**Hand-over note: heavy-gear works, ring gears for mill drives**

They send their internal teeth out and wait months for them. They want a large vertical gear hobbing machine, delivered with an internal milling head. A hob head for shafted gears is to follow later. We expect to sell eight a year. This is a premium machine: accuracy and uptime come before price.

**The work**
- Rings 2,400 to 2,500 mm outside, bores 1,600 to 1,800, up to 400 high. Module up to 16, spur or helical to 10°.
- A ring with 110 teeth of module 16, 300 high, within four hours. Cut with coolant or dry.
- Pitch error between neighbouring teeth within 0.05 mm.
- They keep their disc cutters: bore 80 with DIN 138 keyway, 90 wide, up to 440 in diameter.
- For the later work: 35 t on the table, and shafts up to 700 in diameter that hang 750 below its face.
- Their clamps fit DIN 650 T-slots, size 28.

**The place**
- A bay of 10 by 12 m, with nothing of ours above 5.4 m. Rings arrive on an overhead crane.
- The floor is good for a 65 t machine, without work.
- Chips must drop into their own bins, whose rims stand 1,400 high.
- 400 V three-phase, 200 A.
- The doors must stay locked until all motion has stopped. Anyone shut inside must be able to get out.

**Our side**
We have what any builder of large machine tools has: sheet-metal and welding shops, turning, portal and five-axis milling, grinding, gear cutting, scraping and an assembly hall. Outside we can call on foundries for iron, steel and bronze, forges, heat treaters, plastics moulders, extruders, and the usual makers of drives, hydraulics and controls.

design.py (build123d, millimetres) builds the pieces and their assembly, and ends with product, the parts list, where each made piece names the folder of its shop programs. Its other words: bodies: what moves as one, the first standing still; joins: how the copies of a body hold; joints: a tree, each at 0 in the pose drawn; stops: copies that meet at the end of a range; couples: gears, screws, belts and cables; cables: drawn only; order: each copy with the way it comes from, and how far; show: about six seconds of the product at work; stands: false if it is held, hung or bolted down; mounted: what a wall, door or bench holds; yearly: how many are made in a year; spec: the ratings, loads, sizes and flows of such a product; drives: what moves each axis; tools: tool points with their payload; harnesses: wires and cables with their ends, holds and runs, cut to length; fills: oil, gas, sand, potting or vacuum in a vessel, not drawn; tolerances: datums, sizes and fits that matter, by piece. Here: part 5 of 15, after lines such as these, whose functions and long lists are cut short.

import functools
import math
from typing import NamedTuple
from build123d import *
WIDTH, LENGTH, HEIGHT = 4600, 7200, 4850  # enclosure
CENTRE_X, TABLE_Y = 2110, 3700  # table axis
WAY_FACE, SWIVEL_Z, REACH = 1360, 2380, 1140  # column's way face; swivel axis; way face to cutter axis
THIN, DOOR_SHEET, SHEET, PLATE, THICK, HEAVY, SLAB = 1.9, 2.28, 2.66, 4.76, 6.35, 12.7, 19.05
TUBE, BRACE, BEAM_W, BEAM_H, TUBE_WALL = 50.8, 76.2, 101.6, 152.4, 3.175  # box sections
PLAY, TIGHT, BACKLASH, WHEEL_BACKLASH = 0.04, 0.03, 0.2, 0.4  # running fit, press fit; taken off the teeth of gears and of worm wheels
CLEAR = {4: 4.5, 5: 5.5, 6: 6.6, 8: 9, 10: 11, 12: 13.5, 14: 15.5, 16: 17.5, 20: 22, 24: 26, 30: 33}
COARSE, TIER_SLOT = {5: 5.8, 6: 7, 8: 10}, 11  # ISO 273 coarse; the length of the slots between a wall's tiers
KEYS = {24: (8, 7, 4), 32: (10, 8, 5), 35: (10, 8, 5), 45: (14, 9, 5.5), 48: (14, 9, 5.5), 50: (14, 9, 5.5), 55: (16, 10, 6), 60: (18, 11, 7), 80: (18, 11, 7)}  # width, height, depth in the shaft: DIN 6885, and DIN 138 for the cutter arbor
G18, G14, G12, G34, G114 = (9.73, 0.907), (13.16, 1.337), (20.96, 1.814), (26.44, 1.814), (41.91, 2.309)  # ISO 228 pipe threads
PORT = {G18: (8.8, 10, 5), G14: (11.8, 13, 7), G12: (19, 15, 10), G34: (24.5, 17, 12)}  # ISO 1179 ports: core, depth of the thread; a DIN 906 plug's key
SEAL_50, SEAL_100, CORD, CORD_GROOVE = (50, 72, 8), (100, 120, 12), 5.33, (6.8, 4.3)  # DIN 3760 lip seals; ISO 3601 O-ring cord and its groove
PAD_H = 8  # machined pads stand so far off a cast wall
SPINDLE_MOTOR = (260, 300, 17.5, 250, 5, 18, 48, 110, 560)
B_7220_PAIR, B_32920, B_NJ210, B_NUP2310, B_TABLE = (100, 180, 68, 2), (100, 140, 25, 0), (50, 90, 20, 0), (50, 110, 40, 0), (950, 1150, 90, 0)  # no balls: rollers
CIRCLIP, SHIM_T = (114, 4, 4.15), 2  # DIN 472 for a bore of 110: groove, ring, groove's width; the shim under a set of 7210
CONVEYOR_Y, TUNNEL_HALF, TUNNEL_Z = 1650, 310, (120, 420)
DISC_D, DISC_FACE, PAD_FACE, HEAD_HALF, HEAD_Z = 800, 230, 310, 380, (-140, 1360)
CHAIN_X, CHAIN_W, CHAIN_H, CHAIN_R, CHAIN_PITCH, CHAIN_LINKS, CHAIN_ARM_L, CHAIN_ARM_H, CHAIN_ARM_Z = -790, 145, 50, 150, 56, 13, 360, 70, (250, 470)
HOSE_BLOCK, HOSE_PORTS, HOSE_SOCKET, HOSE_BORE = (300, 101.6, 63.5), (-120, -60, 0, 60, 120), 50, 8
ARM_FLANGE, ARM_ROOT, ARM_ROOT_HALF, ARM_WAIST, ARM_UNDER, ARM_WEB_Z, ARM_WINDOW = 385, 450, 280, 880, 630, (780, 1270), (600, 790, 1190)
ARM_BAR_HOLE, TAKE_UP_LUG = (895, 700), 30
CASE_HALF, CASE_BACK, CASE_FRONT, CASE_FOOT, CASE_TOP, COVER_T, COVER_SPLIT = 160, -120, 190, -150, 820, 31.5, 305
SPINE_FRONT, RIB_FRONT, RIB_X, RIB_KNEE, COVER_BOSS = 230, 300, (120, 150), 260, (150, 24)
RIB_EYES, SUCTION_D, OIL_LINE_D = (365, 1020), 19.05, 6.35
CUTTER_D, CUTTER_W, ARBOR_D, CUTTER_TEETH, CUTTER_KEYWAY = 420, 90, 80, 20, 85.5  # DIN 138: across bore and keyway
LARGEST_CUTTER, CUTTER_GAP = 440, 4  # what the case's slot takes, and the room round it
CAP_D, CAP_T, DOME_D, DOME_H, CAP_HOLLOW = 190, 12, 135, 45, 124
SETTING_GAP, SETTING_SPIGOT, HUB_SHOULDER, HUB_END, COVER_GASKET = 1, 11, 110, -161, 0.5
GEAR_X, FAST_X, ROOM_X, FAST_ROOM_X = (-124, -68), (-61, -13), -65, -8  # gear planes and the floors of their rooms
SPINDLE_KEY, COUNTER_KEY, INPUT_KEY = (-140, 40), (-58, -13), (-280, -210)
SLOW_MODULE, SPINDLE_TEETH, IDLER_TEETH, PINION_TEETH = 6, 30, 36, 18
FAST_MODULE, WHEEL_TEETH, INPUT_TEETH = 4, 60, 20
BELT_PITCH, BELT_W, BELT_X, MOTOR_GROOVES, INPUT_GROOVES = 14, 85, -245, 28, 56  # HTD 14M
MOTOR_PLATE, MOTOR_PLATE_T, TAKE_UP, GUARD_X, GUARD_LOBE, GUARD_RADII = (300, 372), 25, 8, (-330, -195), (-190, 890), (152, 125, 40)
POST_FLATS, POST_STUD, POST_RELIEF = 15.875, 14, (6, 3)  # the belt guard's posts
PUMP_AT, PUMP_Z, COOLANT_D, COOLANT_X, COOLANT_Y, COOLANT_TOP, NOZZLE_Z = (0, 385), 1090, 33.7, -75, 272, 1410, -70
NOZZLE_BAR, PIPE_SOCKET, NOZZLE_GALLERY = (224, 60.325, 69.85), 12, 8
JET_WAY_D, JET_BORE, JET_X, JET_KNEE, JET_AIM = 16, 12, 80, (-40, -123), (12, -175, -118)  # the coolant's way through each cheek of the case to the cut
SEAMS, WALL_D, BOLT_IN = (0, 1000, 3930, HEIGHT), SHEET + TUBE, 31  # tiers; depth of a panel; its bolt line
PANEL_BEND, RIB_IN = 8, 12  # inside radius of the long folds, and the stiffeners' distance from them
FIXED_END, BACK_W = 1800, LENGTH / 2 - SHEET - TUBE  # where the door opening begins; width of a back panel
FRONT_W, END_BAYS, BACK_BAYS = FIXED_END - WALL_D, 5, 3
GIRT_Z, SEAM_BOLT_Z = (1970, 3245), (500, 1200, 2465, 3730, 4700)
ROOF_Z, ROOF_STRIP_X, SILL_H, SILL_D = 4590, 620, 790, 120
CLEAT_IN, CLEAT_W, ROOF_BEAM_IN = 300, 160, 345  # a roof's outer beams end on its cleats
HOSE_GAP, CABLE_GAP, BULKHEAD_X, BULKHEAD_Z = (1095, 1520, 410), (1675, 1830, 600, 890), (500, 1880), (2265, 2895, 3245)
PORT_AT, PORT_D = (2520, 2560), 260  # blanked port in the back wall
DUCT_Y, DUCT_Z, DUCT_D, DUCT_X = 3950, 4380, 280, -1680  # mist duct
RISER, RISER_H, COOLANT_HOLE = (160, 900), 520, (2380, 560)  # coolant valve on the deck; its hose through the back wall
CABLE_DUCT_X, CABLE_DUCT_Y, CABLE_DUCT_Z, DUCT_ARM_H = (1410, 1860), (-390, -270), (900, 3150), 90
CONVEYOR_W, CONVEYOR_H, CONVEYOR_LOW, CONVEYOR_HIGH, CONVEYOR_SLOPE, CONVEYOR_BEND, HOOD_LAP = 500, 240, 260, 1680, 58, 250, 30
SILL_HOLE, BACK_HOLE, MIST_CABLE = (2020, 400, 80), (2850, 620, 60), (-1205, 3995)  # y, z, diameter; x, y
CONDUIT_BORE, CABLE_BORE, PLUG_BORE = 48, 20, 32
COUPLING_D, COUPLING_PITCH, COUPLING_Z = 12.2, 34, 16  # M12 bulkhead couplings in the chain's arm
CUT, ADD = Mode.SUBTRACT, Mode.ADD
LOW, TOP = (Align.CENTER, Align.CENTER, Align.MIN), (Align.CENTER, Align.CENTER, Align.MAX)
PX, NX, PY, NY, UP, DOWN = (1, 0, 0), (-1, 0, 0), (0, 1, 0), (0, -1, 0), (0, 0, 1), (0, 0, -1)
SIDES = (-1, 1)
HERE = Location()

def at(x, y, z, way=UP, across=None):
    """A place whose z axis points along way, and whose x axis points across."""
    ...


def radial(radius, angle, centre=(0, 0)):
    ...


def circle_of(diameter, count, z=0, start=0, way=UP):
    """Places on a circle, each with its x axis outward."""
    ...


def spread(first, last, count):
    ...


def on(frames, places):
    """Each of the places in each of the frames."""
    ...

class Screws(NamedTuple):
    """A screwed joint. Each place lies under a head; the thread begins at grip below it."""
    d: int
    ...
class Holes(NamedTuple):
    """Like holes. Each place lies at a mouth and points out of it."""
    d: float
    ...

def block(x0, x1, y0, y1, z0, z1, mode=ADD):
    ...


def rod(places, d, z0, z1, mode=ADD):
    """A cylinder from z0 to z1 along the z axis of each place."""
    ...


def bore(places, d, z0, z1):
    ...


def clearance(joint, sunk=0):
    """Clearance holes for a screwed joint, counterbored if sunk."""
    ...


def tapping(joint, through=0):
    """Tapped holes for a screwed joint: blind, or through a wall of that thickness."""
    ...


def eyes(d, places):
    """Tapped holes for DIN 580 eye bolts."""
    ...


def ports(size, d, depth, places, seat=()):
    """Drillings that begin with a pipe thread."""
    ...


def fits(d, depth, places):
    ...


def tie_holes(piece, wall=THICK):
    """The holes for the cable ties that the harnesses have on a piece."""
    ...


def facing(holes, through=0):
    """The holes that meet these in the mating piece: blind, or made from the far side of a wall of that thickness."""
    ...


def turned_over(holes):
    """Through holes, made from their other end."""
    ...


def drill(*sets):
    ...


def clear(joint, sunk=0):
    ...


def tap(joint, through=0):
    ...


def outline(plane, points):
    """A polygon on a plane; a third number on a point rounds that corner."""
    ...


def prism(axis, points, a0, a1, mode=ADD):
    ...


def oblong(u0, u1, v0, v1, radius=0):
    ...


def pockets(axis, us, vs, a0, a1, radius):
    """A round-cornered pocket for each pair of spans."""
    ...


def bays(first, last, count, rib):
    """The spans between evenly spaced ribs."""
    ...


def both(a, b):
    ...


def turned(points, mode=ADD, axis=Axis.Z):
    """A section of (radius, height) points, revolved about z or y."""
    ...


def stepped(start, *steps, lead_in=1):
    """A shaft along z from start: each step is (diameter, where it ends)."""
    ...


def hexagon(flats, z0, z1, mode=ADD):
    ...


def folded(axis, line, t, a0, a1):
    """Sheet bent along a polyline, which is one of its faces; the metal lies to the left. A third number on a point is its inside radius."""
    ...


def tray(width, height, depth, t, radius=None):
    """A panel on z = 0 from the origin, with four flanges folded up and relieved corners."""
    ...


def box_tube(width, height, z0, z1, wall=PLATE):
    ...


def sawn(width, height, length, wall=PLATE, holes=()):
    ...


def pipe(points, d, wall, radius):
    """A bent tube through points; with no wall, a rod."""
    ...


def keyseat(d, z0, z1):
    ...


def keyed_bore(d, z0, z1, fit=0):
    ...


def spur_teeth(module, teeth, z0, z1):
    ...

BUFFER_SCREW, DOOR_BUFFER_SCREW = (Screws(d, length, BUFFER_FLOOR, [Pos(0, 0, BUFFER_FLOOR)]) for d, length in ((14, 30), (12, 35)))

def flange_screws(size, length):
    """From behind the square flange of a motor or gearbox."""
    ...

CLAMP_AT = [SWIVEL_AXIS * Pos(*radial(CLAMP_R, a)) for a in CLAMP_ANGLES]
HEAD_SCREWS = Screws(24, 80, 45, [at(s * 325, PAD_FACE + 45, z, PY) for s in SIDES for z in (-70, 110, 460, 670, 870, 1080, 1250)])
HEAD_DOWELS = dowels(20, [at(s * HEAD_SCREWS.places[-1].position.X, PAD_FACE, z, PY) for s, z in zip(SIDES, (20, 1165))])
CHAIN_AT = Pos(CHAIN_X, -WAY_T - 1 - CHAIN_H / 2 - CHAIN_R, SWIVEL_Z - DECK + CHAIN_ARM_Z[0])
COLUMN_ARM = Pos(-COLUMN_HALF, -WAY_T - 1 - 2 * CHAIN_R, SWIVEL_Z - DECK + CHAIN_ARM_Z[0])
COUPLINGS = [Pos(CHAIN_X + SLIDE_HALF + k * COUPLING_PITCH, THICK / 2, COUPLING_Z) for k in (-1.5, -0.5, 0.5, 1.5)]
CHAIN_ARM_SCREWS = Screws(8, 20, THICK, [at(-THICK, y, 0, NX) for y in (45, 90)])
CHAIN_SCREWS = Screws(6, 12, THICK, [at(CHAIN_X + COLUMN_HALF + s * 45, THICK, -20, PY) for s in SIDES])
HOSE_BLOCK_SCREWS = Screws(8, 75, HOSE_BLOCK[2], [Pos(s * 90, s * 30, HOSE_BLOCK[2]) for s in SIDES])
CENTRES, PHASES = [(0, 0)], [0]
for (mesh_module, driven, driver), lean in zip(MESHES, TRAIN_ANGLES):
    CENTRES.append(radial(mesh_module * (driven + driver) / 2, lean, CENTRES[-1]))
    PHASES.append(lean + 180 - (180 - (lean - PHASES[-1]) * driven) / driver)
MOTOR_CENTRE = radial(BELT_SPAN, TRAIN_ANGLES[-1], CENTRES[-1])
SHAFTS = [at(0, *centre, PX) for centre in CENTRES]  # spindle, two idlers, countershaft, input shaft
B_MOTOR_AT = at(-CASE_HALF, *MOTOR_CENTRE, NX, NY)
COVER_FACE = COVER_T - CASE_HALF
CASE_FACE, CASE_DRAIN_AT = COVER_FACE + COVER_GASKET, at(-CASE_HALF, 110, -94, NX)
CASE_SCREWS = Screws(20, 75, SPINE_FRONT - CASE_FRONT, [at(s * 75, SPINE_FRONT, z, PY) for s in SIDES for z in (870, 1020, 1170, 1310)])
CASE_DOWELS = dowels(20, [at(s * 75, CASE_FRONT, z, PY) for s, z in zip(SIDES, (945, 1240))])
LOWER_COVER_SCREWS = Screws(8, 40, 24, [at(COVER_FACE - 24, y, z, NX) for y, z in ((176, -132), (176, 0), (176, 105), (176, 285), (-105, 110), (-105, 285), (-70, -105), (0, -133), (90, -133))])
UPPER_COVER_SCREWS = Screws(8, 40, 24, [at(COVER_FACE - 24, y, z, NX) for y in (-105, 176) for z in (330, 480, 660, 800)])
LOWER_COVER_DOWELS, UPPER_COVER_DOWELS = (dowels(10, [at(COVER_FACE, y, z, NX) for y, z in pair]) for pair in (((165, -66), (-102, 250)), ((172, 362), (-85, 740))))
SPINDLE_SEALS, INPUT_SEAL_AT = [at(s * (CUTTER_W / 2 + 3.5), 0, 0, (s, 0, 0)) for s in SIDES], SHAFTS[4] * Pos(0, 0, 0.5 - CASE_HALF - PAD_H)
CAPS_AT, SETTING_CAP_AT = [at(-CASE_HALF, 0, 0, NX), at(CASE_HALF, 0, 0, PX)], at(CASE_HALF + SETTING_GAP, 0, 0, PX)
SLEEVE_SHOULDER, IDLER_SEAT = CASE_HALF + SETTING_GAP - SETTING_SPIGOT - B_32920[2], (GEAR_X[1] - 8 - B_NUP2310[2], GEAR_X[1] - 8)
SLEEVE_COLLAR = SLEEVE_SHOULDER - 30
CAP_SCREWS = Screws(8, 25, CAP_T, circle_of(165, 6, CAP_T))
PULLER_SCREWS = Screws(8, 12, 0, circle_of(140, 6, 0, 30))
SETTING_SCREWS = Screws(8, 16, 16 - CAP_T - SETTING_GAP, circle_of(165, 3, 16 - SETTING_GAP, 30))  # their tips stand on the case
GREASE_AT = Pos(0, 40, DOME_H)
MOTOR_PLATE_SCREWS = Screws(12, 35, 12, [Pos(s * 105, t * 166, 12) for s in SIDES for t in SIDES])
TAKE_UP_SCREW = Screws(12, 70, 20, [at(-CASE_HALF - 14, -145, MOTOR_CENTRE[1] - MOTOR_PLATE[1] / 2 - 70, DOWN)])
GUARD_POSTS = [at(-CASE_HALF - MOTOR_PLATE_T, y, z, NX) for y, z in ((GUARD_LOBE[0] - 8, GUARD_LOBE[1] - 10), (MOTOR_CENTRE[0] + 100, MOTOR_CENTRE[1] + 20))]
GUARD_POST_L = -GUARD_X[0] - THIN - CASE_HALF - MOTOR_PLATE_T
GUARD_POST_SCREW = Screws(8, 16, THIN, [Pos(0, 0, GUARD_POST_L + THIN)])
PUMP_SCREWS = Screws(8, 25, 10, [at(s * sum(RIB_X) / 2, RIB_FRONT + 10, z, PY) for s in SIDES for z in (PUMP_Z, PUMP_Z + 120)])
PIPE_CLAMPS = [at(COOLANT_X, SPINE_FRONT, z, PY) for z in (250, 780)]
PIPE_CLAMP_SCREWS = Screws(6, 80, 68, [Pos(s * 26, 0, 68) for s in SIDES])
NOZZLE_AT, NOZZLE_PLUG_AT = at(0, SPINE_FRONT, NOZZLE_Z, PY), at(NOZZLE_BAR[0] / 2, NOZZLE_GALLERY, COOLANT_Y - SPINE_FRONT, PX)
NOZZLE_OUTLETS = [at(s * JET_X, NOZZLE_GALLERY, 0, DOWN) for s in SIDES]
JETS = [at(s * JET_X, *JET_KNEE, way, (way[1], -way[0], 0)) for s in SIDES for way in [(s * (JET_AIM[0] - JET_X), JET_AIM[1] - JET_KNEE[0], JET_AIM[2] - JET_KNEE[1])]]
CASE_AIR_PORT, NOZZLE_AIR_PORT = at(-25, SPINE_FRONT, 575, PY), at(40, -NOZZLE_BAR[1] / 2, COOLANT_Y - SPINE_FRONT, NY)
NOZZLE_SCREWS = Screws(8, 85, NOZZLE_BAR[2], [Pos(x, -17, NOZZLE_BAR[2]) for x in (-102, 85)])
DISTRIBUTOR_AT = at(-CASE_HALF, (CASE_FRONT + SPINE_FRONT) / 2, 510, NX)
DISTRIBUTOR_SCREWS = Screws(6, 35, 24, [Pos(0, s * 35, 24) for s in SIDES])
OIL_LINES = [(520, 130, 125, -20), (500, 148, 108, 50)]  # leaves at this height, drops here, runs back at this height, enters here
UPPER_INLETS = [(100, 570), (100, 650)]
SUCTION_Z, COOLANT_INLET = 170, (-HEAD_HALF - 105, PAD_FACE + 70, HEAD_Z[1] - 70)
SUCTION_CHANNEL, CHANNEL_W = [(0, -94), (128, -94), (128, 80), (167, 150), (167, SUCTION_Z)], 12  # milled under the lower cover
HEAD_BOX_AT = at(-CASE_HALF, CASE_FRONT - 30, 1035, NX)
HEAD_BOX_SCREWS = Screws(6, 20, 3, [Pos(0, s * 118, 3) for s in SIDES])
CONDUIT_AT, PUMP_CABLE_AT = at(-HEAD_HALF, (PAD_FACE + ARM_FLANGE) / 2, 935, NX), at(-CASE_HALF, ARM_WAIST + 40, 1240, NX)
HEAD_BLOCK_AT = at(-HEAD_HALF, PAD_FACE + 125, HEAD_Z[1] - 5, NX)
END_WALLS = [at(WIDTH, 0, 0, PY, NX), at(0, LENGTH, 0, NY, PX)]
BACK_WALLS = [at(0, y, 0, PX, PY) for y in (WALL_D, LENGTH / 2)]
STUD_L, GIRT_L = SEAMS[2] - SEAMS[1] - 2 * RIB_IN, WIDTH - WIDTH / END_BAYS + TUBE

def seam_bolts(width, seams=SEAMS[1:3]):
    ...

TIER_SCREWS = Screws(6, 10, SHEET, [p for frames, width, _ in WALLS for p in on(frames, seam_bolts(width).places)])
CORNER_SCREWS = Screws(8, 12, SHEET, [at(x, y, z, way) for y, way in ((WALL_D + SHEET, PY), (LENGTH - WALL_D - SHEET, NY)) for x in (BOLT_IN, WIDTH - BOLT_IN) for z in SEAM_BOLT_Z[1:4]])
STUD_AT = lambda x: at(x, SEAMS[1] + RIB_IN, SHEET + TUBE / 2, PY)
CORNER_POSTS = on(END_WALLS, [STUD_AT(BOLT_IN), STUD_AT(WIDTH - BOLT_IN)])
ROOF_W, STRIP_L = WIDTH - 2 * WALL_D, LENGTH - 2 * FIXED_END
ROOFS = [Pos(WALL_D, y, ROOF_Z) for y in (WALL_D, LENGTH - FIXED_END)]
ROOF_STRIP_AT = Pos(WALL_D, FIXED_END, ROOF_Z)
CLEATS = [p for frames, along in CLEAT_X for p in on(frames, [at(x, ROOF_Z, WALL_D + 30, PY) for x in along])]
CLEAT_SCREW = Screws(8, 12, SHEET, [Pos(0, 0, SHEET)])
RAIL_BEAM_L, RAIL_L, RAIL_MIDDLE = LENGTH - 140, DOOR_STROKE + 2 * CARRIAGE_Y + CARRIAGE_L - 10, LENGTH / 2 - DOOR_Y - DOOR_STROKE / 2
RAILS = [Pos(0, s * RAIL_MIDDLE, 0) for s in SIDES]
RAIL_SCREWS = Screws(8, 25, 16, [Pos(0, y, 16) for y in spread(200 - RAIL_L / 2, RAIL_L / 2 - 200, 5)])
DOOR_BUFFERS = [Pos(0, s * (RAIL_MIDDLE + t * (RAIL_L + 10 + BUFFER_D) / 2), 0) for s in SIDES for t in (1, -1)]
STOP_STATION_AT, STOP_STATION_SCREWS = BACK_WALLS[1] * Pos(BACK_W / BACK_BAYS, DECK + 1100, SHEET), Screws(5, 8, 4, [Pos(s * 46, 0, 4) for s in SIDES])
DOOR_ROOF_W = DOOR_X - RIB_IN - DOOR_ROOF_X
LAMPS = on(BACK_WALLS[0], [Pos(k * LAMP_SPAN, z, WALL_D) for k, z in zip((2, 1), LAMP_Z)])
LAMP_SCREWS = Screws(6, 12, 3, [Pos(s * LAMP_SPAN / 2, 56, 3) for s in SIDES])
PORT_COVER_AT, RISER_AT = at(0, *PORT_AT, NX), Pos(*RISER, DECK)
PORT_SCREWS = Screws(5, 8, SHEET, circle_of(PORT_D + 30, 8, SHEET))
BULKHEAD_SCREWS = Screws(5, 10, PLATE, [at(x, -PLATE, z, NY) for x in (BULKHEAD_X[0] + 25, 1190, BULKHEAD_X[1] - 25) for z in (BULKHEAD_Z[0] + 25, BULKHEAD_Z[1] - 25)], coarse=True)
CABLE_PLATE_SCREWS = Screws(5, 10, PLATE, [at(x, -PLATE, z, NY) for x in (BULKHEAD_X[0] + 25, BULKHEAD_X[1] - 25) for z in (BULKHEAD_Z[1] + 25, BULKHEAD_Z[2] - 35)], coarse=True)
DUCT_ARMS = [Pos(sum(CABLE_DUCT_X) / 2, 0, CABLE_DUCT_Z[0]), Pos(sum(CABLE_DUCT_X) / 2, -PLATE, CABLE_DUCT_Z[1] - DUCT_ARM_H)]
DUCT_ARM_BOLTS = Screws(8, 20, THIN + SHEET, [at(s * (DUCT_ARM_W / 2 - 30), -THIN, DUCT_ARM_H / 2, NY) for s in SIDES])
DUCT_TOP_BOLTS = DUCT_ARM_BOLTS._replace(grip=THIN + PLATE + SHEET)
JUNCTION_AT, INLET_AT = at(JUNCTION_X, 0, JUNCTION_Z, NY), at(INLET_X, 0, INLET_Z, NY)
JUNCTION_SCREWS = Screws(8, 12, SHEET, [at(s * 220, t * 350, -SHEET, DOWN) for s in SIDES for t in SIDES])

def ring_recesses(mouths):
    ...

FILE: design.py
def make_hose_socket():
    with BuildPart() as socket:
        turned(oblong(G114[0] / 2, HOSE_SOCKET / 2, 0, HOSE_SOCKET))
    return socket.part


def hose_block_holes():
    """Five through ports, G1/2, where hoses meet."""
    mouths = [at(x, s * HOSE_BLOCK[1] / 2, HOSE_BLOCK[2] / 2, (0, s, 0)) for s in SIDES for x in HOSE_PORTS]
    return [ports(G12, HOSE_BORE, HOSE_BLOCK[1] / 2 + 1, mouths), clearance(HOSE_BLOCK_SCREWS)]


def make_hose_block():
    with BuildPart() as manifold:
        block(-HOSE_BLOCK[0] / 2, HOSE_BLOCK[0] / 2, -HOSE_BLOCK[1] / 2, HOSE_BLOCK[1] / 2, 0, HOSE_BLOCK[2])
        drill(*hose_block_holes())
    return manifold.part


def make_chain_arm():
    with BuildPart() as arm:
        folded("Z", [(-CHAIN_ARM_L, 0), (0, 0), (0, 110)], THICK, -CHAIN_ARM_H / 2, CHAIN_ARM_H / 2)
        clear(CHAIN_ARM_SCREWS)
        clear(CHAIN_SCREWS)
        bore(on(COUPLINGS, at(0, 0, 0, PY)), COUPLING_D, -THICK, THICK)
        drill(tie_holes("Chain arm"))
    return arm.part


def make_drag_chain():
    drop = CHAIN_LINKS * CHAIN_PITCH + 30
    with BuildPart() as chain:
        for high, wide, mode in ((CHAIN_H, CHAIN_W, ADD), (CHAIN_H - 16, CHAIN_W - 20, CUT)):
            a, b = CHAIN_R + high / 2, CHAIN_R - high / 2
            prism("X", [(-a, 30), (-a, -drop - a, a - 1), (a, -drop - a, a - 1), (a, 30), (b, 30), (b, -drop - b, b - 1), (-b, -drop - b, b - 1), (-b, 30)], -wide / 2, wide / 2, mode)
        with Locations(*[(0, 0, -(k + 1) * CHAIN_PITCH) for k in range(CHAIN_LINKS)]):  # windows between the cross bars
            Box(CHAIN_W - 20, 3 * CHAIN_R, 0.55 * CHAIN_PITCH, mode=CUT)
        with Locations(*[Pos(0, 0, -drop) * Rot(a, 0, 0) * Pos(0, 0, -CHAIN_R) for a in spread(-77, 77, 8)]):
            Box(CHAIN_W - 20, 0.45 * CHAIN_PITCH, 1.5 * CHAIN_H, mode=CUT)
        tap(CHAIN_SCREWS.on(COLUMN_ARM).seen_from(CHAIN_AT), 8)
        drill(tie_holes("Drag chain", 10))
    return chain.part


# ---------------------------------------------------------------- Internal milling head
def head_arm_casting():
    nose, (motor_y, motor_z), room = REACH + CASE_FRONT, MOTOR_CENTRE, SPINDLE_MOTOR[0] / 2 + 12
    half = [(ARM_ROOT_HALF, ARM_FLANGE), (ARM_ROOT_HALF, ARM_ROOT), (CASE_HALF, ARM_WAIST + 40), (CASE_HALF, nose)]
    with BuildPart() as arm:
        prism("Z", half + [(-x, y) for x, y in half[::-1]], ARM_UNDER, HEAD_Z[1])
        block(-HEAD_HALF, HEAD_HALF, REACH + CASE_BACK - 1, nose, ARM_UNDER, CASE_TOP, CUT)
        for s in SIDES:
            pockets("X", [(ARM_FLANGE + 30, ARM_WAIST + 100)], [ARM_WEB_Z], s * CASE_HALF, s * HEAD_HALF, 25)
        prism("Y", oblong(-HEAD_HALF, HEAD_HALF, *HEAD_Z, 15), PAD_FACE, ARM_FLANGE)
        prism("Z", [(-ARM_ROOT_HALF, ARM_FLANGE), (ARM_ROOT_HALF, ARM_FLANGE), (ARM_ROOT_HALF, ARM_ROOT, 10), (-ARM_ROOT_HALF, ARM_ROOT, 10)], HEAD_Z[0], ARM_UNDER)
        block(-HEAD_HALF, -200, PAD_FACE, PAD_FACE + 250, HEAD_Z[1] - 60, HEAD_Z[1] + 50)  # seat of the hose block
        pockets("Y", [(40 - CASE_HALF, CASE_HALF - 40)], [(ARM_UNDER + 55, HEAD_Z[1] - 55)], PAD_FACE, REACH + CASE_BACK - 50, 25)
        pockets("Y", [(-110, 110)], [(HEAD_Z[0] + 60, ARM_UNDER - 10)], PAD_FACE, ARM_ROOT - 45, 25)
        y0, z0, z1 = ARM_WINDOW
        prism("X", [(y0, z0, 20), (REACH + motor_y - room - 15, z0, 20), (REACH + motor_y - room - 15, motor_z - room), (REACH + motor_y + room, motor_z - room, 20),
                    (REACH + motor_y + room, motor_z + room, 20), (ARM_WAIST + 30, motor_z + room), (ARM_WAIST, z1, 20), (y0, z1, 90)], -HEAD_HALF, HEAD_HALF, CUT)
        with Locations(*on(CLAMP_AT[2:], Pos(0, 0, PAD_FACE))):  # windows to the upper swivel clamps
            Box(125, 125, ARM_ROOT - PAD_FACE, align=LOW, mode=CUT)
        with Locations(Pos(0, REACH, 0) * TAKE_UP_SCREW.places[0]):  # lug of the belt's take-up screw
            block(-14, 14, -20, 20, -TAKE_UP_SCREW.grip - TAKE_UP_LUG, -TAKE_UP_SCREW.grip)
        bore(at(0, *ARM_BAR_HOLE, PX), 70, -HEAD_HALF, HEAD_HALF)  # for a lifting bar
    return arm.part


def head_arm_holes():
    case = Pos(0, REACH, 0)
    joints = (CASE_SCREWS.on(case), MOTOR_PLATE_SCREWS.on(case * B_MOTOR_AT), HEAD_BOX_SCREWS.on(case * HEAD_BOX_AT), HOSE_BLOCK_SCREWS.on(HEAD_BLOCK_AT))
    return [clearance(HEAD_SCREWS)._replace(seat=(64, ARM_FLANGE - PAD_FACE - HEAD_SCREWS.grip)), facing(HEAD_DOWELS, ARM_FLANGE - PAD_FACE), CASE_DOWELS.on(case), *map(tapping, joints),
            fits(CONDUIT_BORE, HEAD_HALF - CASE_HALF + 45, CONDUIT_AT), Holes(CABLE_BORE, 45, [PUMP_CABLE_AT]), tapping(TAKE_UP_SCREW.on(case), TAKE_UP_LUG), eyes(24, [Pos(0, y, HEAD_Z[1]) for y in (ARM_ROOT, REACH)])]


def make_head_arm():
    with BuildPart() as arm:
        add(head_arm_casting())
        drill(*head_arm_holes())
    return arm.part


def case_outline(top):
    return [(CASE_BACK, top), (CASE_BACK, CASE_FOOT, 118), (CASE_FRONT, CASE_FOOT), (CASE_FRONT, top)]


def gear_case_casting():
    slot, room = CUTTER_W / 2 + 3, LARGEST_CUTTER / 2 + CUTTER_GAP
    with BuildPart() as case:
        prism("X", case_outline(CASE_TOP), CASE_FACE, CASE_HALF)
        prism("X", [(CASE_FRONT, CASE_FOOT), (SPINE_FRONT - 15, CASE_FOOT), (SPINE_FRONT, CASE_FOOT + 30), (SPINE_FRONT, HEAD_Z[1]), (CASE_FRONT, HEAD_Z[1])], -CASE_HALF, CASE_HALF)
        for x0, x1 in both(*RIB_X):
            prism("X", [(SPINE_FRONT, CASE_FOOT + 30), (RIB_FRONT, RIB_KNEE), (RIB_FRONT, HEAD_Z[1]), (SPINE_FRONT, HEAD_Z[1])], x0, x1)
        prism("X", [(room, -300), (room, room, room - 1), (-300, room), (-300, -300)], -slot, slot, CUT)
        pockets("X", [(CASE_BACK + 40, CASE_FRONT - 20)], bays(290, CASE_TOP - 45, 2, 30), 60, CASE_HALF, 25)
    return case.part


def coolant_ways():
    """From the nozzle bar a drilling runs under the spindle in each cheek, to a jet that plays on the teeth where they cut."""
    way = Vector(0, SPINE_FRONT - JET_KNEE[0], NOZZLE_Z - NOZZLE_GALLERY - JET_KNEE[1])
    length = round(way.length) + 2
    return [Holes(JET_WAY_D, length + 5, [at(s * JET_X, *JET_KNEE, tuple(way)) * Pos(0, 0, length) for s in SIDES]), Holes(JET_BORE, 55, on(JETS, Pos(0, 0, 55)))]


def gear_case_holes():
    """The gears' rooms, the seats, and the way of the oil from the channel to the suction pipe"""
    mouths, slot = on(SHAFTS, at(0, 0, COVER_FACE, DOWN)), SPINDLE_SEALS[1].position.X
    rooms = [fits(SLOW_MODULE * (teeth + 4), ROOM_X - COVER_FACE, mouth) for mouth, teeth in zip(mouths, (SPINDLE_TEETH, IDLER_TEETH, IDLER_TEETH))]
    rooms += [fits(FAST_MODULE * (teeth + 4), FAST_ROOM_X - COVER_FACE, mouth) for mouth, teeth in zip(mouths[3:], (WHEEL_TEETH, INPUT_TEETH + 4))]
    fast = FAST_ROOM_X + B_NJ210[2] - COVER_FACE
    seats = [fits(SEAL_100[1], slot + SEAL_100[2] - COVER_FACE, mouths[0]), fits(HUB_SHOULDER + 3, CASE_HALF - COVER_FACE, mouths[0]), fits(B_32920[1], CASE_HALF - SLEEVE_SHOULDER + 3, CAPS_AT[1]),
             fits(40, ROOM_X + 13 - COVER_FACE, mouths[1:3]), fits(B_NJ210[1], fast, mouths[3:]), fits(B_NJ210[1] - 10, fast + 5, mouths[3:])]
    pipe_end, (y, z) = [at(PUMP_AT[0], SPINE_FRONT, SUCTION_Z, PY)], SUCTION_CHANNEL[-1]
    suction = [Holes(CHANNEL_W - 1, PUMP_AT[0] - COVER_FACE, [at(COVER_FACE, y, z, NX)]), fits(SUCTION_D, 15, pipe_end), Holes(13, SPINE_FRONT - y + 6, pipe_end)]
    joints = (LOWER_COVER_SCREWS, UPPER_COVER_SCREWS, CAP_SCREWS.on(CAPS_AT[1]), PUMP_SCREWS, PIPE_CLAMP_SCREWS.on(PIPE_CLAMPS), NOZZLE_SCREWS.on(NOZZLE_AT), DISTRIBUTOR_SCREWS.on(DISTRIBUTOR_AT))
    return [*rooms, *seats, *suction, *coolant_ways(), ports(G14, 6, 70, [CASE_AIR_PORT]), LOWER_COVER_DOWELS, UPPER_COVER_DOWELS, clearance(CASE_SCREWS), facing(CASE_DOWELS, CASE_SCREWS.grip), *map(tapping, joints),
            eyes(16, [at(s * sum(RIB_X) / 2, RIB_FRONT, z, PY) for s in SIDES for z in RIB_EYES])]


def make_gear_case():
    with BuildPart() as case:
        add(gear_case_casting())
        with BuildSketch(Plane.YZ.offset(COVER_FACE)):  # a dry sump: the pump draws off all the oil that is fed in
            for a, b in zip(SUCTION_CHANNEL, SUCTION_CHANNEL[1:]):
                SlotCenterPoint((Vector(a) + Vector(b)) / 2, b, CHANNEL_W)
        extrude(amount=CHANNEL_W, mode=CUT)
        drill(*gear_case_holes())
        ways = coolant_ways()[0]
        with Locations(*turned_over(ways).places):  # the drill's point, where the jets meet it
            Cone(ways.d / 2, 0, 0.3 * ways.d, align=LOW, mode=CUT)
    return case.part


def lower_gear_cover_holes():
    outside = lambda y, z: at(-CASE_HALF, y, z, NX)
    return [fits(B_32920[1], COVER_T, CAPS_AT[0]), ports(G14, 8, COVER_T, [CASE_DRAIN_AT]), fits(B_NUP2310[0], 20, SHAFTS[1] * Pos(0, 0, COVER_FACE)), facing(LOWER_COVER_DOWELS, COVER_T),
            fits(OIL_LINE_D, COVER_T, [outside(y, z) for _, _, z, y in OIL_LINES]), clearance(LOWER_COVER_SCREWS, COVER_T - LOWER_COVER_SCREWS.grip), tapping(CAP_SCREWS.on(CAPS_AT[0])),
            tapping(PULLER_SCREWS.on(outside(*CENTRES[1])))]  # for the puller that takes the cover off the idler pin


def make_lower_gear_cover():
    with BuildPart() as cover:
        prism("X", case_outline(COVER_SPLIT), -CASE_HALF, COVER_FACE)
        drill(*lower_gear_cover_holes())
    return cover.part


def cover_pad():
    (y, z), half = CENTRES[2], COVER_BOSS[0] / 2
    return [(y - half, z - half, half - 1), (y + half, z - half, half - 1), (y + half, CENTRES[4][1] + 55, 20), (y - half, CENTRES[4][1] + 55, 20)]


def upper_gear_cover_holes():
    mouths, seal = on(SHAFTS, Pos(0, 0, COVER_FACE)), SHAFTS[4] * at(0, 0, -CASE_HALF - PAD_H, DOWN)
    return [fits(B_NUP2310[0], 20, mouths[2]), fits(*B_NJ210[1:3], mouths[3:]), fits(B_NJ210[1] - 10, B_NJ210[2] + 3, mouths[3:]), fits(SEAL_50[1], SEAL_50[2] + 0.5, seal), fits(SEAL_50[0] + 10, COVER_T, seal),
            facing(UPPER_COVER_DOWELS, COVER_T), ports(G18, 6, COVER_T + PAD_H, [at(-CASE_HALF - PAD_H, y, z, NX) for y, z in UPPER_INLETS]), clearance(UPPER_COVER_SCREWS, COVER_T - UPPER_COVER_SCREWS.grip)]


def make_upper_gear_cover():
    with BuildPart() as cover:
        prism("X", oblong(CASE_BACK, CASE_FRONT, COVER_SPLIT, CASE_TOP), -CASE_HALF, COVER_FACE)
        prism("X", cover_pad(), -CASE_HALF - PAD_H, -CASE_HALF)
        rod(SHAFTS[2], COVER_BOSS[0] - 4, -CASE_HALF - COVER_BOSS[1], -CASE_HALF)
        drill(*upper_gear_cover_holes())
    return cover.part


def make_cover_gasket():
    """One sheet under both covers. It bridges their seam and closes the suction channel."""
    across = lambda places: [at(0, place.position.Y, place.position.Z, PX) for place in places]
    inlets = [at(0, y, z, PX) for y, z in UPPER_INLETS + [(y, z) for _, _, z, y in OIL_LINES]]
    holes = ((SHAFTS[0], B_32920[1] + 1), (SHAFTS[1:3], 62), (SHAFTS[3:], B_NJ210[1] + 1), (inlets + across([CASE_DRAIN_AT, *LOWER_COVER_SCREWS.places, *UPPER_COVER_SCREWS.places]), CLEAR[8]),
             (across(LOWER_COVER_DOWELS.places + UPPER_COVER_DOWELS.places), CLEAR[10]))
    with BuildPart() as gasket:
        prism("X", case_outline(CASE_TOP), COVER_FACE, CASE_FACE)
        for places, d in holes:
            bore(places, d, COVER_FACE, CASE_FACE)
    return gasket.part


def cap_section():
    return [(CAP_D / 2, 0), (CAP_D / 2, CAP_T), (DOME_D / 2, CAP_T, 2), (DOME_D / 2, DOME_H, 6), (0, DOME_H), (0, DOME_H - 10), (CAP_HOLLOW / 2, DOME_H - 10)]


def make_spindle_cap():
    with BuildPart() as cap:
        turned([(CAP_HOLLOW / 2, 0), *cap_section()])
        clear(CAP_SCREWS)
    return cap.part


def setting_cap_holes():
    return [clearance(CAP_SCREWS), tapping(SETTING_SCREWS, CAP_T), ports(G18, PORT[G18][0], 10, [GREASE_AT])]


def make_setting_cap():
    """Its spigot pushes the far cup in. Six screws pull it and three hold it off, so the bearings are set whatever the cutter's width."""
    spigot = B_32920[1] / 2 - PLAY
    with BuildPart() as cap:
        turned([(CAP_HOLLOW / 2, -SETTING_SPIGOT), (spigot - 1, -SETTING_SPIGOT), (spigot, 1 - SETTING_SPIGOT), (spigot, 0), *cap_section()])
        drill(*setting_cap_holes())
    return cap.part


def make_grease_nipple():
    with BuildPart() as nipple:  # DIN 71412
        stepped(-6, (G18[0], 0), (5, 8), (6.5, 12))
        hexagon(11, 0, 4)
    return nipple.part


def make_cutter_spindle():
    with BuildPart() as spindle:
        stepped(-CASE_HALF - 25, (ARBOR_D, CASE_HALF), (96, CASE_HALF + 20))
        keyseat(ARBOR_D, *SPINDLE_KEY)
    return spindle.part


def make_spindle_gear():
    """Its hub and the spacer carry the bearings, and stay in them when the spindle is drawn to change the cutter."""
    with BuildPart() as gear:
        spur_teeth(SLOW_MODULE, SPINDLE_TEETH, *GEAR_X)
        stepped(HUB_END, (B_32920[0] + TIGHT, B_32920[2] - CASE_HALF), (HUB_SHOULDER, GEAR_X[0]), (SEAL_100[0], -CUTTER_W / 2), lead_in=2)
        keyed_bore(ARBOR_D, HUB_END, 0, PLAY)
    return gear.part


def make_spindle_spacer():
    with BuildPart() as spacer:
        stepped(CUTTER_W / 2, (SEAL_100[0], SLEEVE_COLLAR), (HUB_SHOULDER, SLEEVE_SHOULDER), (B_32920[0] + TIGHT, CASE_HALF), lead_in=2)
        keyed_bore(ARBOR_D, 0, CASE_HALF, PLAY)
    return spacer.part


def make_disc_cutter():
    rim = CUTTER_D / 2
    half = [(ARBOR_D / 2, CUTTER_W / 2), (100, CUTTER_W / 2), (105, 38), (rim - 75, 36), (rim, 7)]
    with BuildPart() as cutter:
        turned(half + [(r, -z) for r, z in half[::-1]])
        gash = outline(Plane.XY.offset(-CUTTER_W / 2), [(rim + 2, 0), (rim - 48, 0, 5), (rim - 48, 13, 5), (rim - 6, 30), (rim - 1, 55), (rim + 2, 55)])
        with PolarLocations(0, CUTTER_TEETH):
            add(Solid.extrude(gash.face(), (0, 0, CUTTER_W)), mode=CUT)
        bore(HERE, ARBOR_D, -CUTTER_W, CUTTER_W)
        block(0, CUTTER_KEYWAY - ARBOR_D / 2, -KEYS[ARBOR_D][0] / 2 - 0.05, KEYS[ARBOR_D][0] / 2 + 0.05, -CUTTER_W, CUTTER_W, CUT)  # DIN 138
    return cutter.part


def make_idler_gear():
    with BuildPart() as gear:
        spur_teeth(SLOW_MODULE, IDLER_TEETH, *GEAR_X)
        bore(HERE, B_NUP2310[1] - 10, *GEAR_X)
        bore(HERE, B_NUP2310[1] - TIGHT, GEAR_X[0], IDLER_SEAT[1])  # N7
        bore(HERE, CIRCLIP[0], IDLER_SEAT[0] - CIRCLIP[2], IDLER_SEAT[0])
    return gear.part


def make_idler_circlip():
    groove, thick, _ = CIRCLIP
    with BuildPart() as clip:
        turned(oblong(groove / 2 - 9, groove / 2, -thick, 0))
        block(0, groove, -12, 12, -thick, 0, CUT)
    return clip.part


def make_idler_spacer():
    """The cover holds it against the bearing's inner ring."""
    with BuildPart() as spacer:
        turned(oblong(B_NUP2310[0] / 2 + 0.1, 30, COVER_FACE, IDLER_SEAT[0]))
    return spacer.part


def make_idler_pin():
    with BuildPart() as pin:
        stepped(COVER_FACE - 19.9, (B_NUP2310[0], GEAR_X[0]), (B_NUP2310[0] + TIGHT, IDLER_SEAT[1]), (60, ROOM_X), (40, ROOM_X + 12))
    return pin.part


def make_countershaft():
    with BuildPart() as shaft:
        spur_teeth(SLOW_MODULE, PINION_TEETH, GEAR_X[0], FAST_X[0])
        stepped(COVER_FACE - B_NJ210[2], (B_NJ210[0], COVER_FACE), (60, GEAR_X[0]), (60 + TIGHT, FAST_ROOM_X), (B_NJ210[0], FAST_ROOM_X + B_NJ210[2]))
        keyseat(60, *COUNTER_KEY)
    return shaft.part


def make_counter_gear():
    with BuildPart() as gear:
        spur_teeth(FAST_MODULE, WHEEL_TEETH, *FAST_X)
        keyed_bore(60, *FAST_X)
    return gear.part

def make_input_shaft():
    with BuildPart() as shaft:
        spur_teeth(FAST_MODULE, INPUT_TEETH, FAST_X[0] - 2, FAST_X[1] + 2)
        stepped(BELT_X - 50, (SPINDLE_MOTOR[6], BELT_X + 50), (B_NJ210[0], COVER_FACE), (60, FAST_ROOM_X), (B_NJ210[0], FAST_ROOM_X + B_NJ210[2]))
        keyseat(SPINDLE_MOTOR[6], *INPUT_KEY)
    return shaft.part


def pulley_radius(grooves):
    return (grooves * BELT_PITCH / math.pi - 2.8) / 2


def make_pulley(grooves):
    rim, half = pulley_radius(grooves), BELT_W / 2 + 3
    with BuildPart() as pulley:
        rod(HERE, 2 * rim, -half, half)
        bore(circle_of(2 * rim - 3, grooves, 0, 180 / grooves), 8.5, -half, half)
        for z0, z1 in both(half, 50):
            rod(HERE, 2 * rim + 12, z0, z1)
        keyed_bore(SPINDLE_MOTOR[6], -50, 50)
    return pulley.part


def round_hull(circles, x):
    """The outline round circles (centre, radius) that are listed anticlockwise, across x."""
    pairs = list(zip(circles, circles[1:] + circles[:1]))
    ways = [math.degrees(math.atan2(b[1] - a[1], b[0] - a[0]) - math.acos((r - s) / math.dist(a, b))) for (a, r), (b, s) in pairs]
    with BuildSketch(Plane.YZ.offset(x)) as hull:
        with BuildLine():
            for ((a, r), (b, s)), way, onward in zip(pairs, ways, ways[1:] + ways[:1]):
                Line(radial(r, way, a), radial(s, way, b))
                ThreePointArc(radial(s, way, b), radial(s, way + (onward - way) % 360 / 2, b), radial(s, onward, b))
        make_face()
    return hull.sketch


def make_spindle_belt():
    with BuildPart() as belt:  # its teeth are left off
        for grow, mode in ((4, ADD), (0, CUT)):
            circles = [(CENTRES[-1], pulley_radius(INPUT_GROOVES) + grow), (MOTOR_CENTRE, pulley_radius(MOTOR_GROOVES) + grow)]
            extrude(round_hull(circles, BELT_X - BELT_W / 2), amount=BELT_W, dir=PX, mode=mode)
    return belt.part


def motor_plate_outline():
    return oblong(-MOTOR_PLATE[0] / 2, MOTOR_PLATE[0] / 2, -MOTOR_PLATE[1] / 2, MOTOR_PLATE[1] / 2, 15)


def motor_plate_holes():
    posts, back = Screws(GUARD_POST_SCREW.d, POST_STUD, 0, GUARD_POSTS).seen_from(B_MOTOR_AT), Rot(180, 0, 0)
    return [fits(SPINDLE_MOTOR[3], SPINDLE_MOTOR[4] + 1, back), Holes(170, MOTOR_PLATE_T, [back]), tapping(flange_screws(SPINDLE_MOTOR, 45), MOTOR_PLATE_T), tapping(posts, MOTOR_PLATE_T)]


def make_motor_plate():
    """Its screws stand in slots, so that the take-up screw can lift it and tighten the belt."""
    slots = clearance(MOTOR_PLATE_SCREWS, MOTOR_PLATE_T - MOTOR_PLATE_SCREWS.grip)
    with BuildPart() as plate:
        prism("Z", motor_plate_outline(), 0, MOTOR_PLATE_T)
        drill(*motor_plate_holes())
        for wide, amount in ((slots.d, -slots.depth), slots.seat):
            with BuildSketch(*map(Plane, slots.places)):
                SlotCenterToCenter(TAKE_UP, wide, rotation=90)
            extrude(amount=amount, mode=CUT)
    return plate.part


def guard_outline(x, inset=0):
    return round_hull([(centre, radius - inset) for centre, radius in zip((CENTRES[-1], MOTOR_CENTRE, GUARD_LOBE), GUARD_RADII)], x)


def make_belt_guard_rim():
    with BuildPart() as rim:
        for inset, mode in ((0, ADD), (THIN, CUT)):
            extrude(guard_outline(GUARD_X[0] + THIN, inset), amount=GUARD_X[1] - GUARD_X[0] - THIN, dir=PX, mode=mode)
    return rim.part


def make_belt_guard_grille():
    field, posts = guard_outline(GUARD_X[0], 16).face(), [(p.position.Y, p.position.Z) for p in GUARD_POSTS]
    grid = [(18 * (j + k % 2 / 2), 570 + 15.6 * k) for j in range(-13, 10) for k in range(38)]
    with BuildPart() as grille:
        extrude(guard_outline(GUARD_X[0]), amount=THIN, dir=PX)
        bore([at(GUARD_X[0], *p, PX) for p in grid if field.is_inside((GUARD_X[0], *p)) and min(math.dist(p, q) for q in posts) > 16], 11, 0, THIN)
        clear(GUARD_POST_SCREW.on(GUARD_POSTS))
    return grille.part


def make_guard_post():
    with BuildPart() as post:
        hexagon(POST_FLATS, 0, GUARD_POST_L)
        stepped(-POST_STUD, (GUARD_POST_SCREW.d, -POST_RELIEF[1]), (POST_RELIEF[0], 5))
        tap(GUARD_POST_SCREW)
    return post.part


def finned_motor(place, d, length):
    """A fan-cooled motor from its flange on z = 0 upward, with its terminal box toward +y."""
    rod(place, 1.2 * d, 0, 12)
    rod(place, 0.86 * d, 0, length)
    with BuildSketch(Plane(place).offset(0.12 * length)) as fins:
        with PolarLocations(0.45 * d, 24):
            Rectangle(0.1 * d, 3)
    extrude(fins.sketch, amount=0.62 * length)
    rod(place, 1.02 * d, 0.74 * length, length)
    with Locations(place * Pos(0, 0.55 * d, 0.45 * length)):
        Box(0.55 * d, 0.45 * d, 0.55 * d)


def make_head_oil_pump():
    axis = Pos(*PUMP_AT, PUMP_Z)
    with BuildPart() as pump:
        finned_motor(axis, 140, 230)
        rod(axis, 135, -75, 0)
        with Locations(axis * Pos(0, 0, -75)):
            Box(80, 70, 85, align=TOP)
        block(-RIB_X[1], RIB_X[1], RIB_FRONT, RIB_FRONT + PUMP_SCREWS.grip, PUMP_Z - 20, PUMP_Z + 140)
        block(PUMP_AT[0] - 35, PUMP_AT[0] + 35, RIB_FRONT, PUMP_AT[1], PUMP_Z + 30, PUMP_Z + 130)
        bore(axis, SUCTION_D, -160, -140)
        clear(PUMP_SCREWS)
    return pump.part


def make_head_terminal_box():
    with BuildPart() as box:
        prism("Z", oblong(-30, 50, -105, 105, 5), 0, 75)
        block(-15, 15, -128, 128, 0, HEAD_BOX_SCREWS.grip)
        rod(at(26, -105, 38, NY), 30, 0, 22)  # gland
        clear(HEAD_BOX_SCREWS)
    return box.part


def suction_run():
    """A pipe's corners, diameter, wall and bend radius."""
    x, y = PUMP_AT
    return [(x, y, PUMP_Z - 140), (x, y, PUMP_Z - 200), (x, RIB_FRONT - 5, PUMP_Z - 270), (x, RIB_FRONT - 5, SUCTION_Z), (x, SPINE_FRONT - 15, SUCTION_Z)], SUCTION_D, 2, 40


def make_suction_pipe():
    with BuildPart() as tube:
        pipe(*suction_run())
    return tube.part


def coolant_run():
    start = (COOLANT_INLET[0], COOLANT_INLET[1] - REACH)
    return [(*start, COOLANT_INLET[2]), (*start, COOLANT_TOP), (start[0], start[1] + 260, COOLANT_TOP), (COOLANT_X, COOLANT_Y, COOLANT_TOP), (COOLANT_X, COOLANT_Y, NOZZLE_Z + NOZZLE_BAR[1] / 2 - PIPE_SOCKET)], COOLANT_D, 2.6, 75


def make_coolant_pipe():
    with BuildPart() as tube:
        pipe(*coolant_run())
    return tube.part


def make_pipe_clamp():
    with BuildPart() as clamp:  # DIN 3015
        block(-35, 35, -15, 15, 0, PIPE_CLAMP_SCREWS.grip)
        bore(at(0, 0, COOLANT_Y - SPINE_FRONT, PY), COOLANT_D, -15, 15)
        clear(PIPE_CLAMP_SCREWS)
    return clamp.part


def nozzle_bar_holes():
    gallery, half = COOLANT_Y - SPINE_FRONT, NOZZLE_BAR[1] / 2
    return [ports(G34, PORT[G34][0], 195, [NOZZLE_PLUG_AT]), Holes(23, half - 4, [at(COOLANT_X, PIPE_SOCKET - half, gallery, NY)], seat=(COOLANT_D + 0.1, PIPE_SOCKET)),
            Holes(JET_WAY_D, gallery, NOZZLE_OUTLETS), ring_recesses(NOZZLE_OUTLETS), ports(G14, 6, 32, [NOZZLE_AIR_PORT])]


def make_nozzle_bar():
    with BuildPart() as bar:
        Box(*NOZZLE_BAR, align=LOW)
        drill(*nozzle_bar_holes(), clearance(NOZZLE_SCREWS))
    return bar.part


def make_oil_distributor():
    with BuildPart() as distributor:
        block(-18, 18, -45, 45, 0, DISTRIBUTOR_SCREWS.grip)
        bore([at(-18, s * 10, 12, PX) for s in SIDES], OIL_LINE_D, 0, 10)
        clear(DISTRIBUTOR_SCREWS)
    return distributor.part


def oil_run(high, drop, low, end):
    x = -CASE_HALF - 12
    return [(x, (CASE_FRONT + SPINE_FRONT) / 2 - 8, high), (x, drop, high), (x, drop, low), (x, end, low), (15 - CASE_HALF, end, low)], OIL_LINE_D, 1, 11


def make_bearing_oil_line():
    with BuildPart() as tube:
        pipe(*oil_run(*OIL_LINES[0]))
    return tube.part


def make_gear_oil_line():
    with BuildPart() as tube:
        pipe(*oil_run(*OIL_LINES[1]))
    return tube.part


# ---------------------------------------------------------------- Enclosure
def tier_at(wall, tier):
    return wall * Pos(0, SEAMS[tier], 0)


def wall_panel(wall, width, tier):
    """One tier of a wall, with its bolt holes. Gives the enclosure's origin as seen from the panel."""
    tray(width, SEAMS[tier + 1] - SEAMS[tier], WALL_D, SHEET, PANEL_BEND)
    origin = tier_at(wall, tier).inverse()
    if tier > 0:
        with BuildSketch(Plane.XZ, mode=Mode.PRIVATE) as slots:
            with Locations(*[(place.position.X, BOLT_IN) for place in seam_bolts(width, [0]).places]):
                SlotOverall(TIER_SLOT, CLEAR[TIER_SCREWS.d])
        extrude(slots.sketch, amount=-SHEET, mode=CUT)
    if tier < 2:
        tap(seam_bolts(width, [SEAMS[tier + 1] - SEAMS[tier]]), SHEET)
    if tier == 0:  # floor anchors
        bore([at(x, 0, BOLT_IN, PY) for x in (220, width / 2 - 400, width - 220)], 13.5, 0, SHEET)
    if width != WIDTH:
        bore([at(0, z - SEAMS[tier], BOLT_IN, PX) for z in SEAM_BOLT_Z if SEAMS[tier] < z < SEAMS[tier + 1]], COARSE[8], 0, width)
    return origin


def opening(origin, x0, x1, y0, y1, z0, z1):
    with Locations(origin):
        block(x0, x1, y0, y1, z0, z1, CUT)


def make_end_lower_panel():
    with BuildPart() as panel:
        origin = wall_panel(END_WALLS[0], WIDTH, 0)
        opening(origin, HOSE_GAP[0], HOSE_GAP[1], 0, WALL_D, 0, HOSE_GAP[2])
        bore(origin * INLET_AT, G114[0] + 0.6, -SHEET, 0)
        opening(origin, *CABLE_GAP[:2], 0, SHEET, *CABLE_GAP[2:])
        clear(DUCT_ARM_BOLTS.on(origin * DUCT_ARMS[0]))
        drill(tie_holes("End lower panel"))
    return panel.part


def make_end_middle_panel():
    with BuildPart() as panel:
        origin = wall_panel(END_WALLS[0], WIDTH, 1)
        opening(origin, BULKHEAD_X[0] + 60, 1345, 0, SHEET, BULKHEAD_Z[0] + 50, BULKHEAD_Z[1] - 50)
        opening(origin, CABLE_DUCT_X[0] + 60, CABLE_DUCT_X[1] - 60, 0, SHEET, CABLE_DUCT_Z[1] - DUCT_ARM_H + 10, CABLE_DUCT_Z[1] - 10)
        for joint in (BULKHEAD_SCREWS, CABLE_PLATE_SCREWS):
            tap(joint.on(origin), SHEET)
        clear(JUNCTION_SCREWS.on(origin * JUNCTION_AT))
        clear(DUCT_TOP_BOLTS.on(origin * DUCT_ARMS[1]))
        drill(tie_holes("End middle panel"))
    return panel.part


def make_end_upper_panel():
    with BuildPart() as panel:
        wall_panel(END_WALLS[0], WIDTH, 2)
    return panel.part


def make_far_lower_panel():
    with BuildPart() as panel:
        origin = wall_panel(END_WALLS[1], WIDTH, 0)
        opening(origin, CENTRE_X - CONVEYOR_W / 2 - HOOD_LAP - 5, CENTRE_X + CONVEYOR_W / 2 + HOOD_LAP + 5, LENGTH - WALL_D, LENGTH, 0, CONVEYOR_LOW + CONVEYOR_H / 2 + 5)
    return panel.part


def make_far_middle_panel():
    with BuildPart() as panel:
        wall_panel(END_WALLS[1], WIDTH, 1)
    return panel.part


def make_back_conveyor_panel():
    with BuildPart() as panel:
        origin = wall_panel(BACK_WALLS[0], BACK_W, 0)
        bore(origin * at(0, *COOLANT_HOLE, PX), 70, 0, SHEET)
        opening(origin, 0, WALL_D, CONVEYOR_Y - CONVEYOR_W / 2 - HOOD_LAP - 5, CONVEYOR_Y + CONVEYOR_W / 2 + HOOD_LAP + 5, 0, CONVEYOR_LOW + CONVEYOR_H / 2 + 5)
        bore(origin * at(0, *BACK_HOLE[:2], PX), BACK_HOLE[2], 0, SHEET)
    return panel.part


def make_back_port_panel():
    with BuildPart() as panel:
        origin = wall_panel(BACK_WALLS[0], BACK_W, 1)
        bore(origin * PORT_COVER_AT, PORT_D, -SHEET, 0)
        tap(PORT_SCREWS.on(origin * PORT_COVER_AT), SHEET)
    return panel.part


def make_back_duct_panel():
    with BuildPart() as panel:
        origin = wall_panel(BACK_WALLS[1], BACK_W, 2)
        bore(origin * at(0, DUCT_Y, DUCT_Z, PX), DUCT_D + 1, 0, SHEET)
    return panel.part


def plain_panel(width, tier):
    with BuildPart() as panel:
        wall_panel(HERE, width, tier)
    return panel.part


def make_back_lower_panel():
    return plain_panel(BACK_W, 0)


def make_back_middle_panel():
    with BuildPart() as panel:
        origin = wall_panel(BACK_WALLS[1], BACK_W, 1)
        tap(STOP_STATION_SCREWS.on(origin * STOP_STATION_AT), SHEET)
    return panel.part


def make_back_upper_panel():
    return plain_panel(BACK_W, 2)


def make_front_lower_panel():
    return plain_panel(FRONT_W, 0)


def make_front_middle_panel():
    return plain_panel(FRONT_W, 1)


def make_front_upper_panel():
    return plain_panel(FRONT_W, 2)


def make_sill_panel():
    with BuildPart() as panel:
        tray(STRIP_L, SILL_H, SILL_D, SHEET, PANEL_BEND)
        bore([at(x, 0, SILL_D / 2, PY) for x in spread(220, STRIP_L - 220, 4)], 13.5, 0, SHEET)  # floor anchors
        bore(PLACES["Sill panel"][0].inverse() * at(WIDTH, *SILL_HOLE[:2], NX), SILL_HOLE[2], 0, SHEET)
    return panel.part


def make_wall_stud():
    with BuildPart() as stud:
        box_tube(TUBE, TUBE, 0, STUD_L, TUBE_WALL)
        tap(LAMP_SCREWS.on(LAMPS).seen_from(BACK_WALLS[0] * STUD_AT(BACK_W / 2)), TUBE_WALL)
    return stud.part


def make_wall_girt():
    return sawn(TUBE / 2, TUBE / 2, GIRT_L, THIN)


def make_corner_post():
    with BuildPart() as post:
        box_tube(TUBE, TUBE, 0, STUD_L)
        tap(CORNER_SCREWS.seen_from(CORNER_POSTS[0]), PLATE)
        drill(tie_holes("Corner post"))
    return post.part


def make_roof_cleat():
    with BuildPart() as cleat:
        folded("X", [(TUBE + 30, -60), (TUBE + 30, 0), (-25, 0)], THICK, -CLEAT_W / 2, CLEAT_W / 2)
        tap(CLEAT_SCREW, THICK)
    return cleat.part


def make_roof_panel():
    with BuildPart() as panel:
        tray(ROOF_W, FRONT_W, WALL_D, SHEET, PANEL_BEND)
        for roof in ROOFS:  # it fits at either end
            clear(CLEAT_SCREW.on(CLEATS).seen_from(roof))
    return panel.part


def make_roof_strip():
    with BuildPart() as panel:
        tray(ROOF_STRIP_X - WALL_D, STRIP_L, WALL_D, SHEET, PANEL_BEND)
        clear(CLEAT_SCREW.on(CLEATS).seen_from(ROOF_STRIP_AT))
    return panel.part


def make_roof_rib():
    return sawn(TUBE, TUBE, DOOR_ROOF_W - 2 * RIB_IN, TUBE_WALL)


def make_roof_beam():
    return sawn(TUBE, BEAM_H, ROOF_W - 2 * RIB_IN, TUBE_WALL)


def rail_beam(height):
    prism("Y", oblong(-BEAM_W / 2, BEAM_W / 2, -height, 0, 1.5 * PLATE), -RAIL_BEAM_L / 2, RAIL_BEAM_L / 2)
    prism("Y", oblong(PLATE - BEAM_W / 2, BEAM_W / 2 - PLATE, PLATE - height, -PLATE, 0.5 * PLATE), -RAIL_BEAM_L / 2, RAIL_BEAM_L / 2, CUT)
    tap(RAIL_SCREWS.on(RAILS), PLATE)
    tap(DOOR_BUFFER_SCREW.on(DOOR_BUFFERS), PLATE)
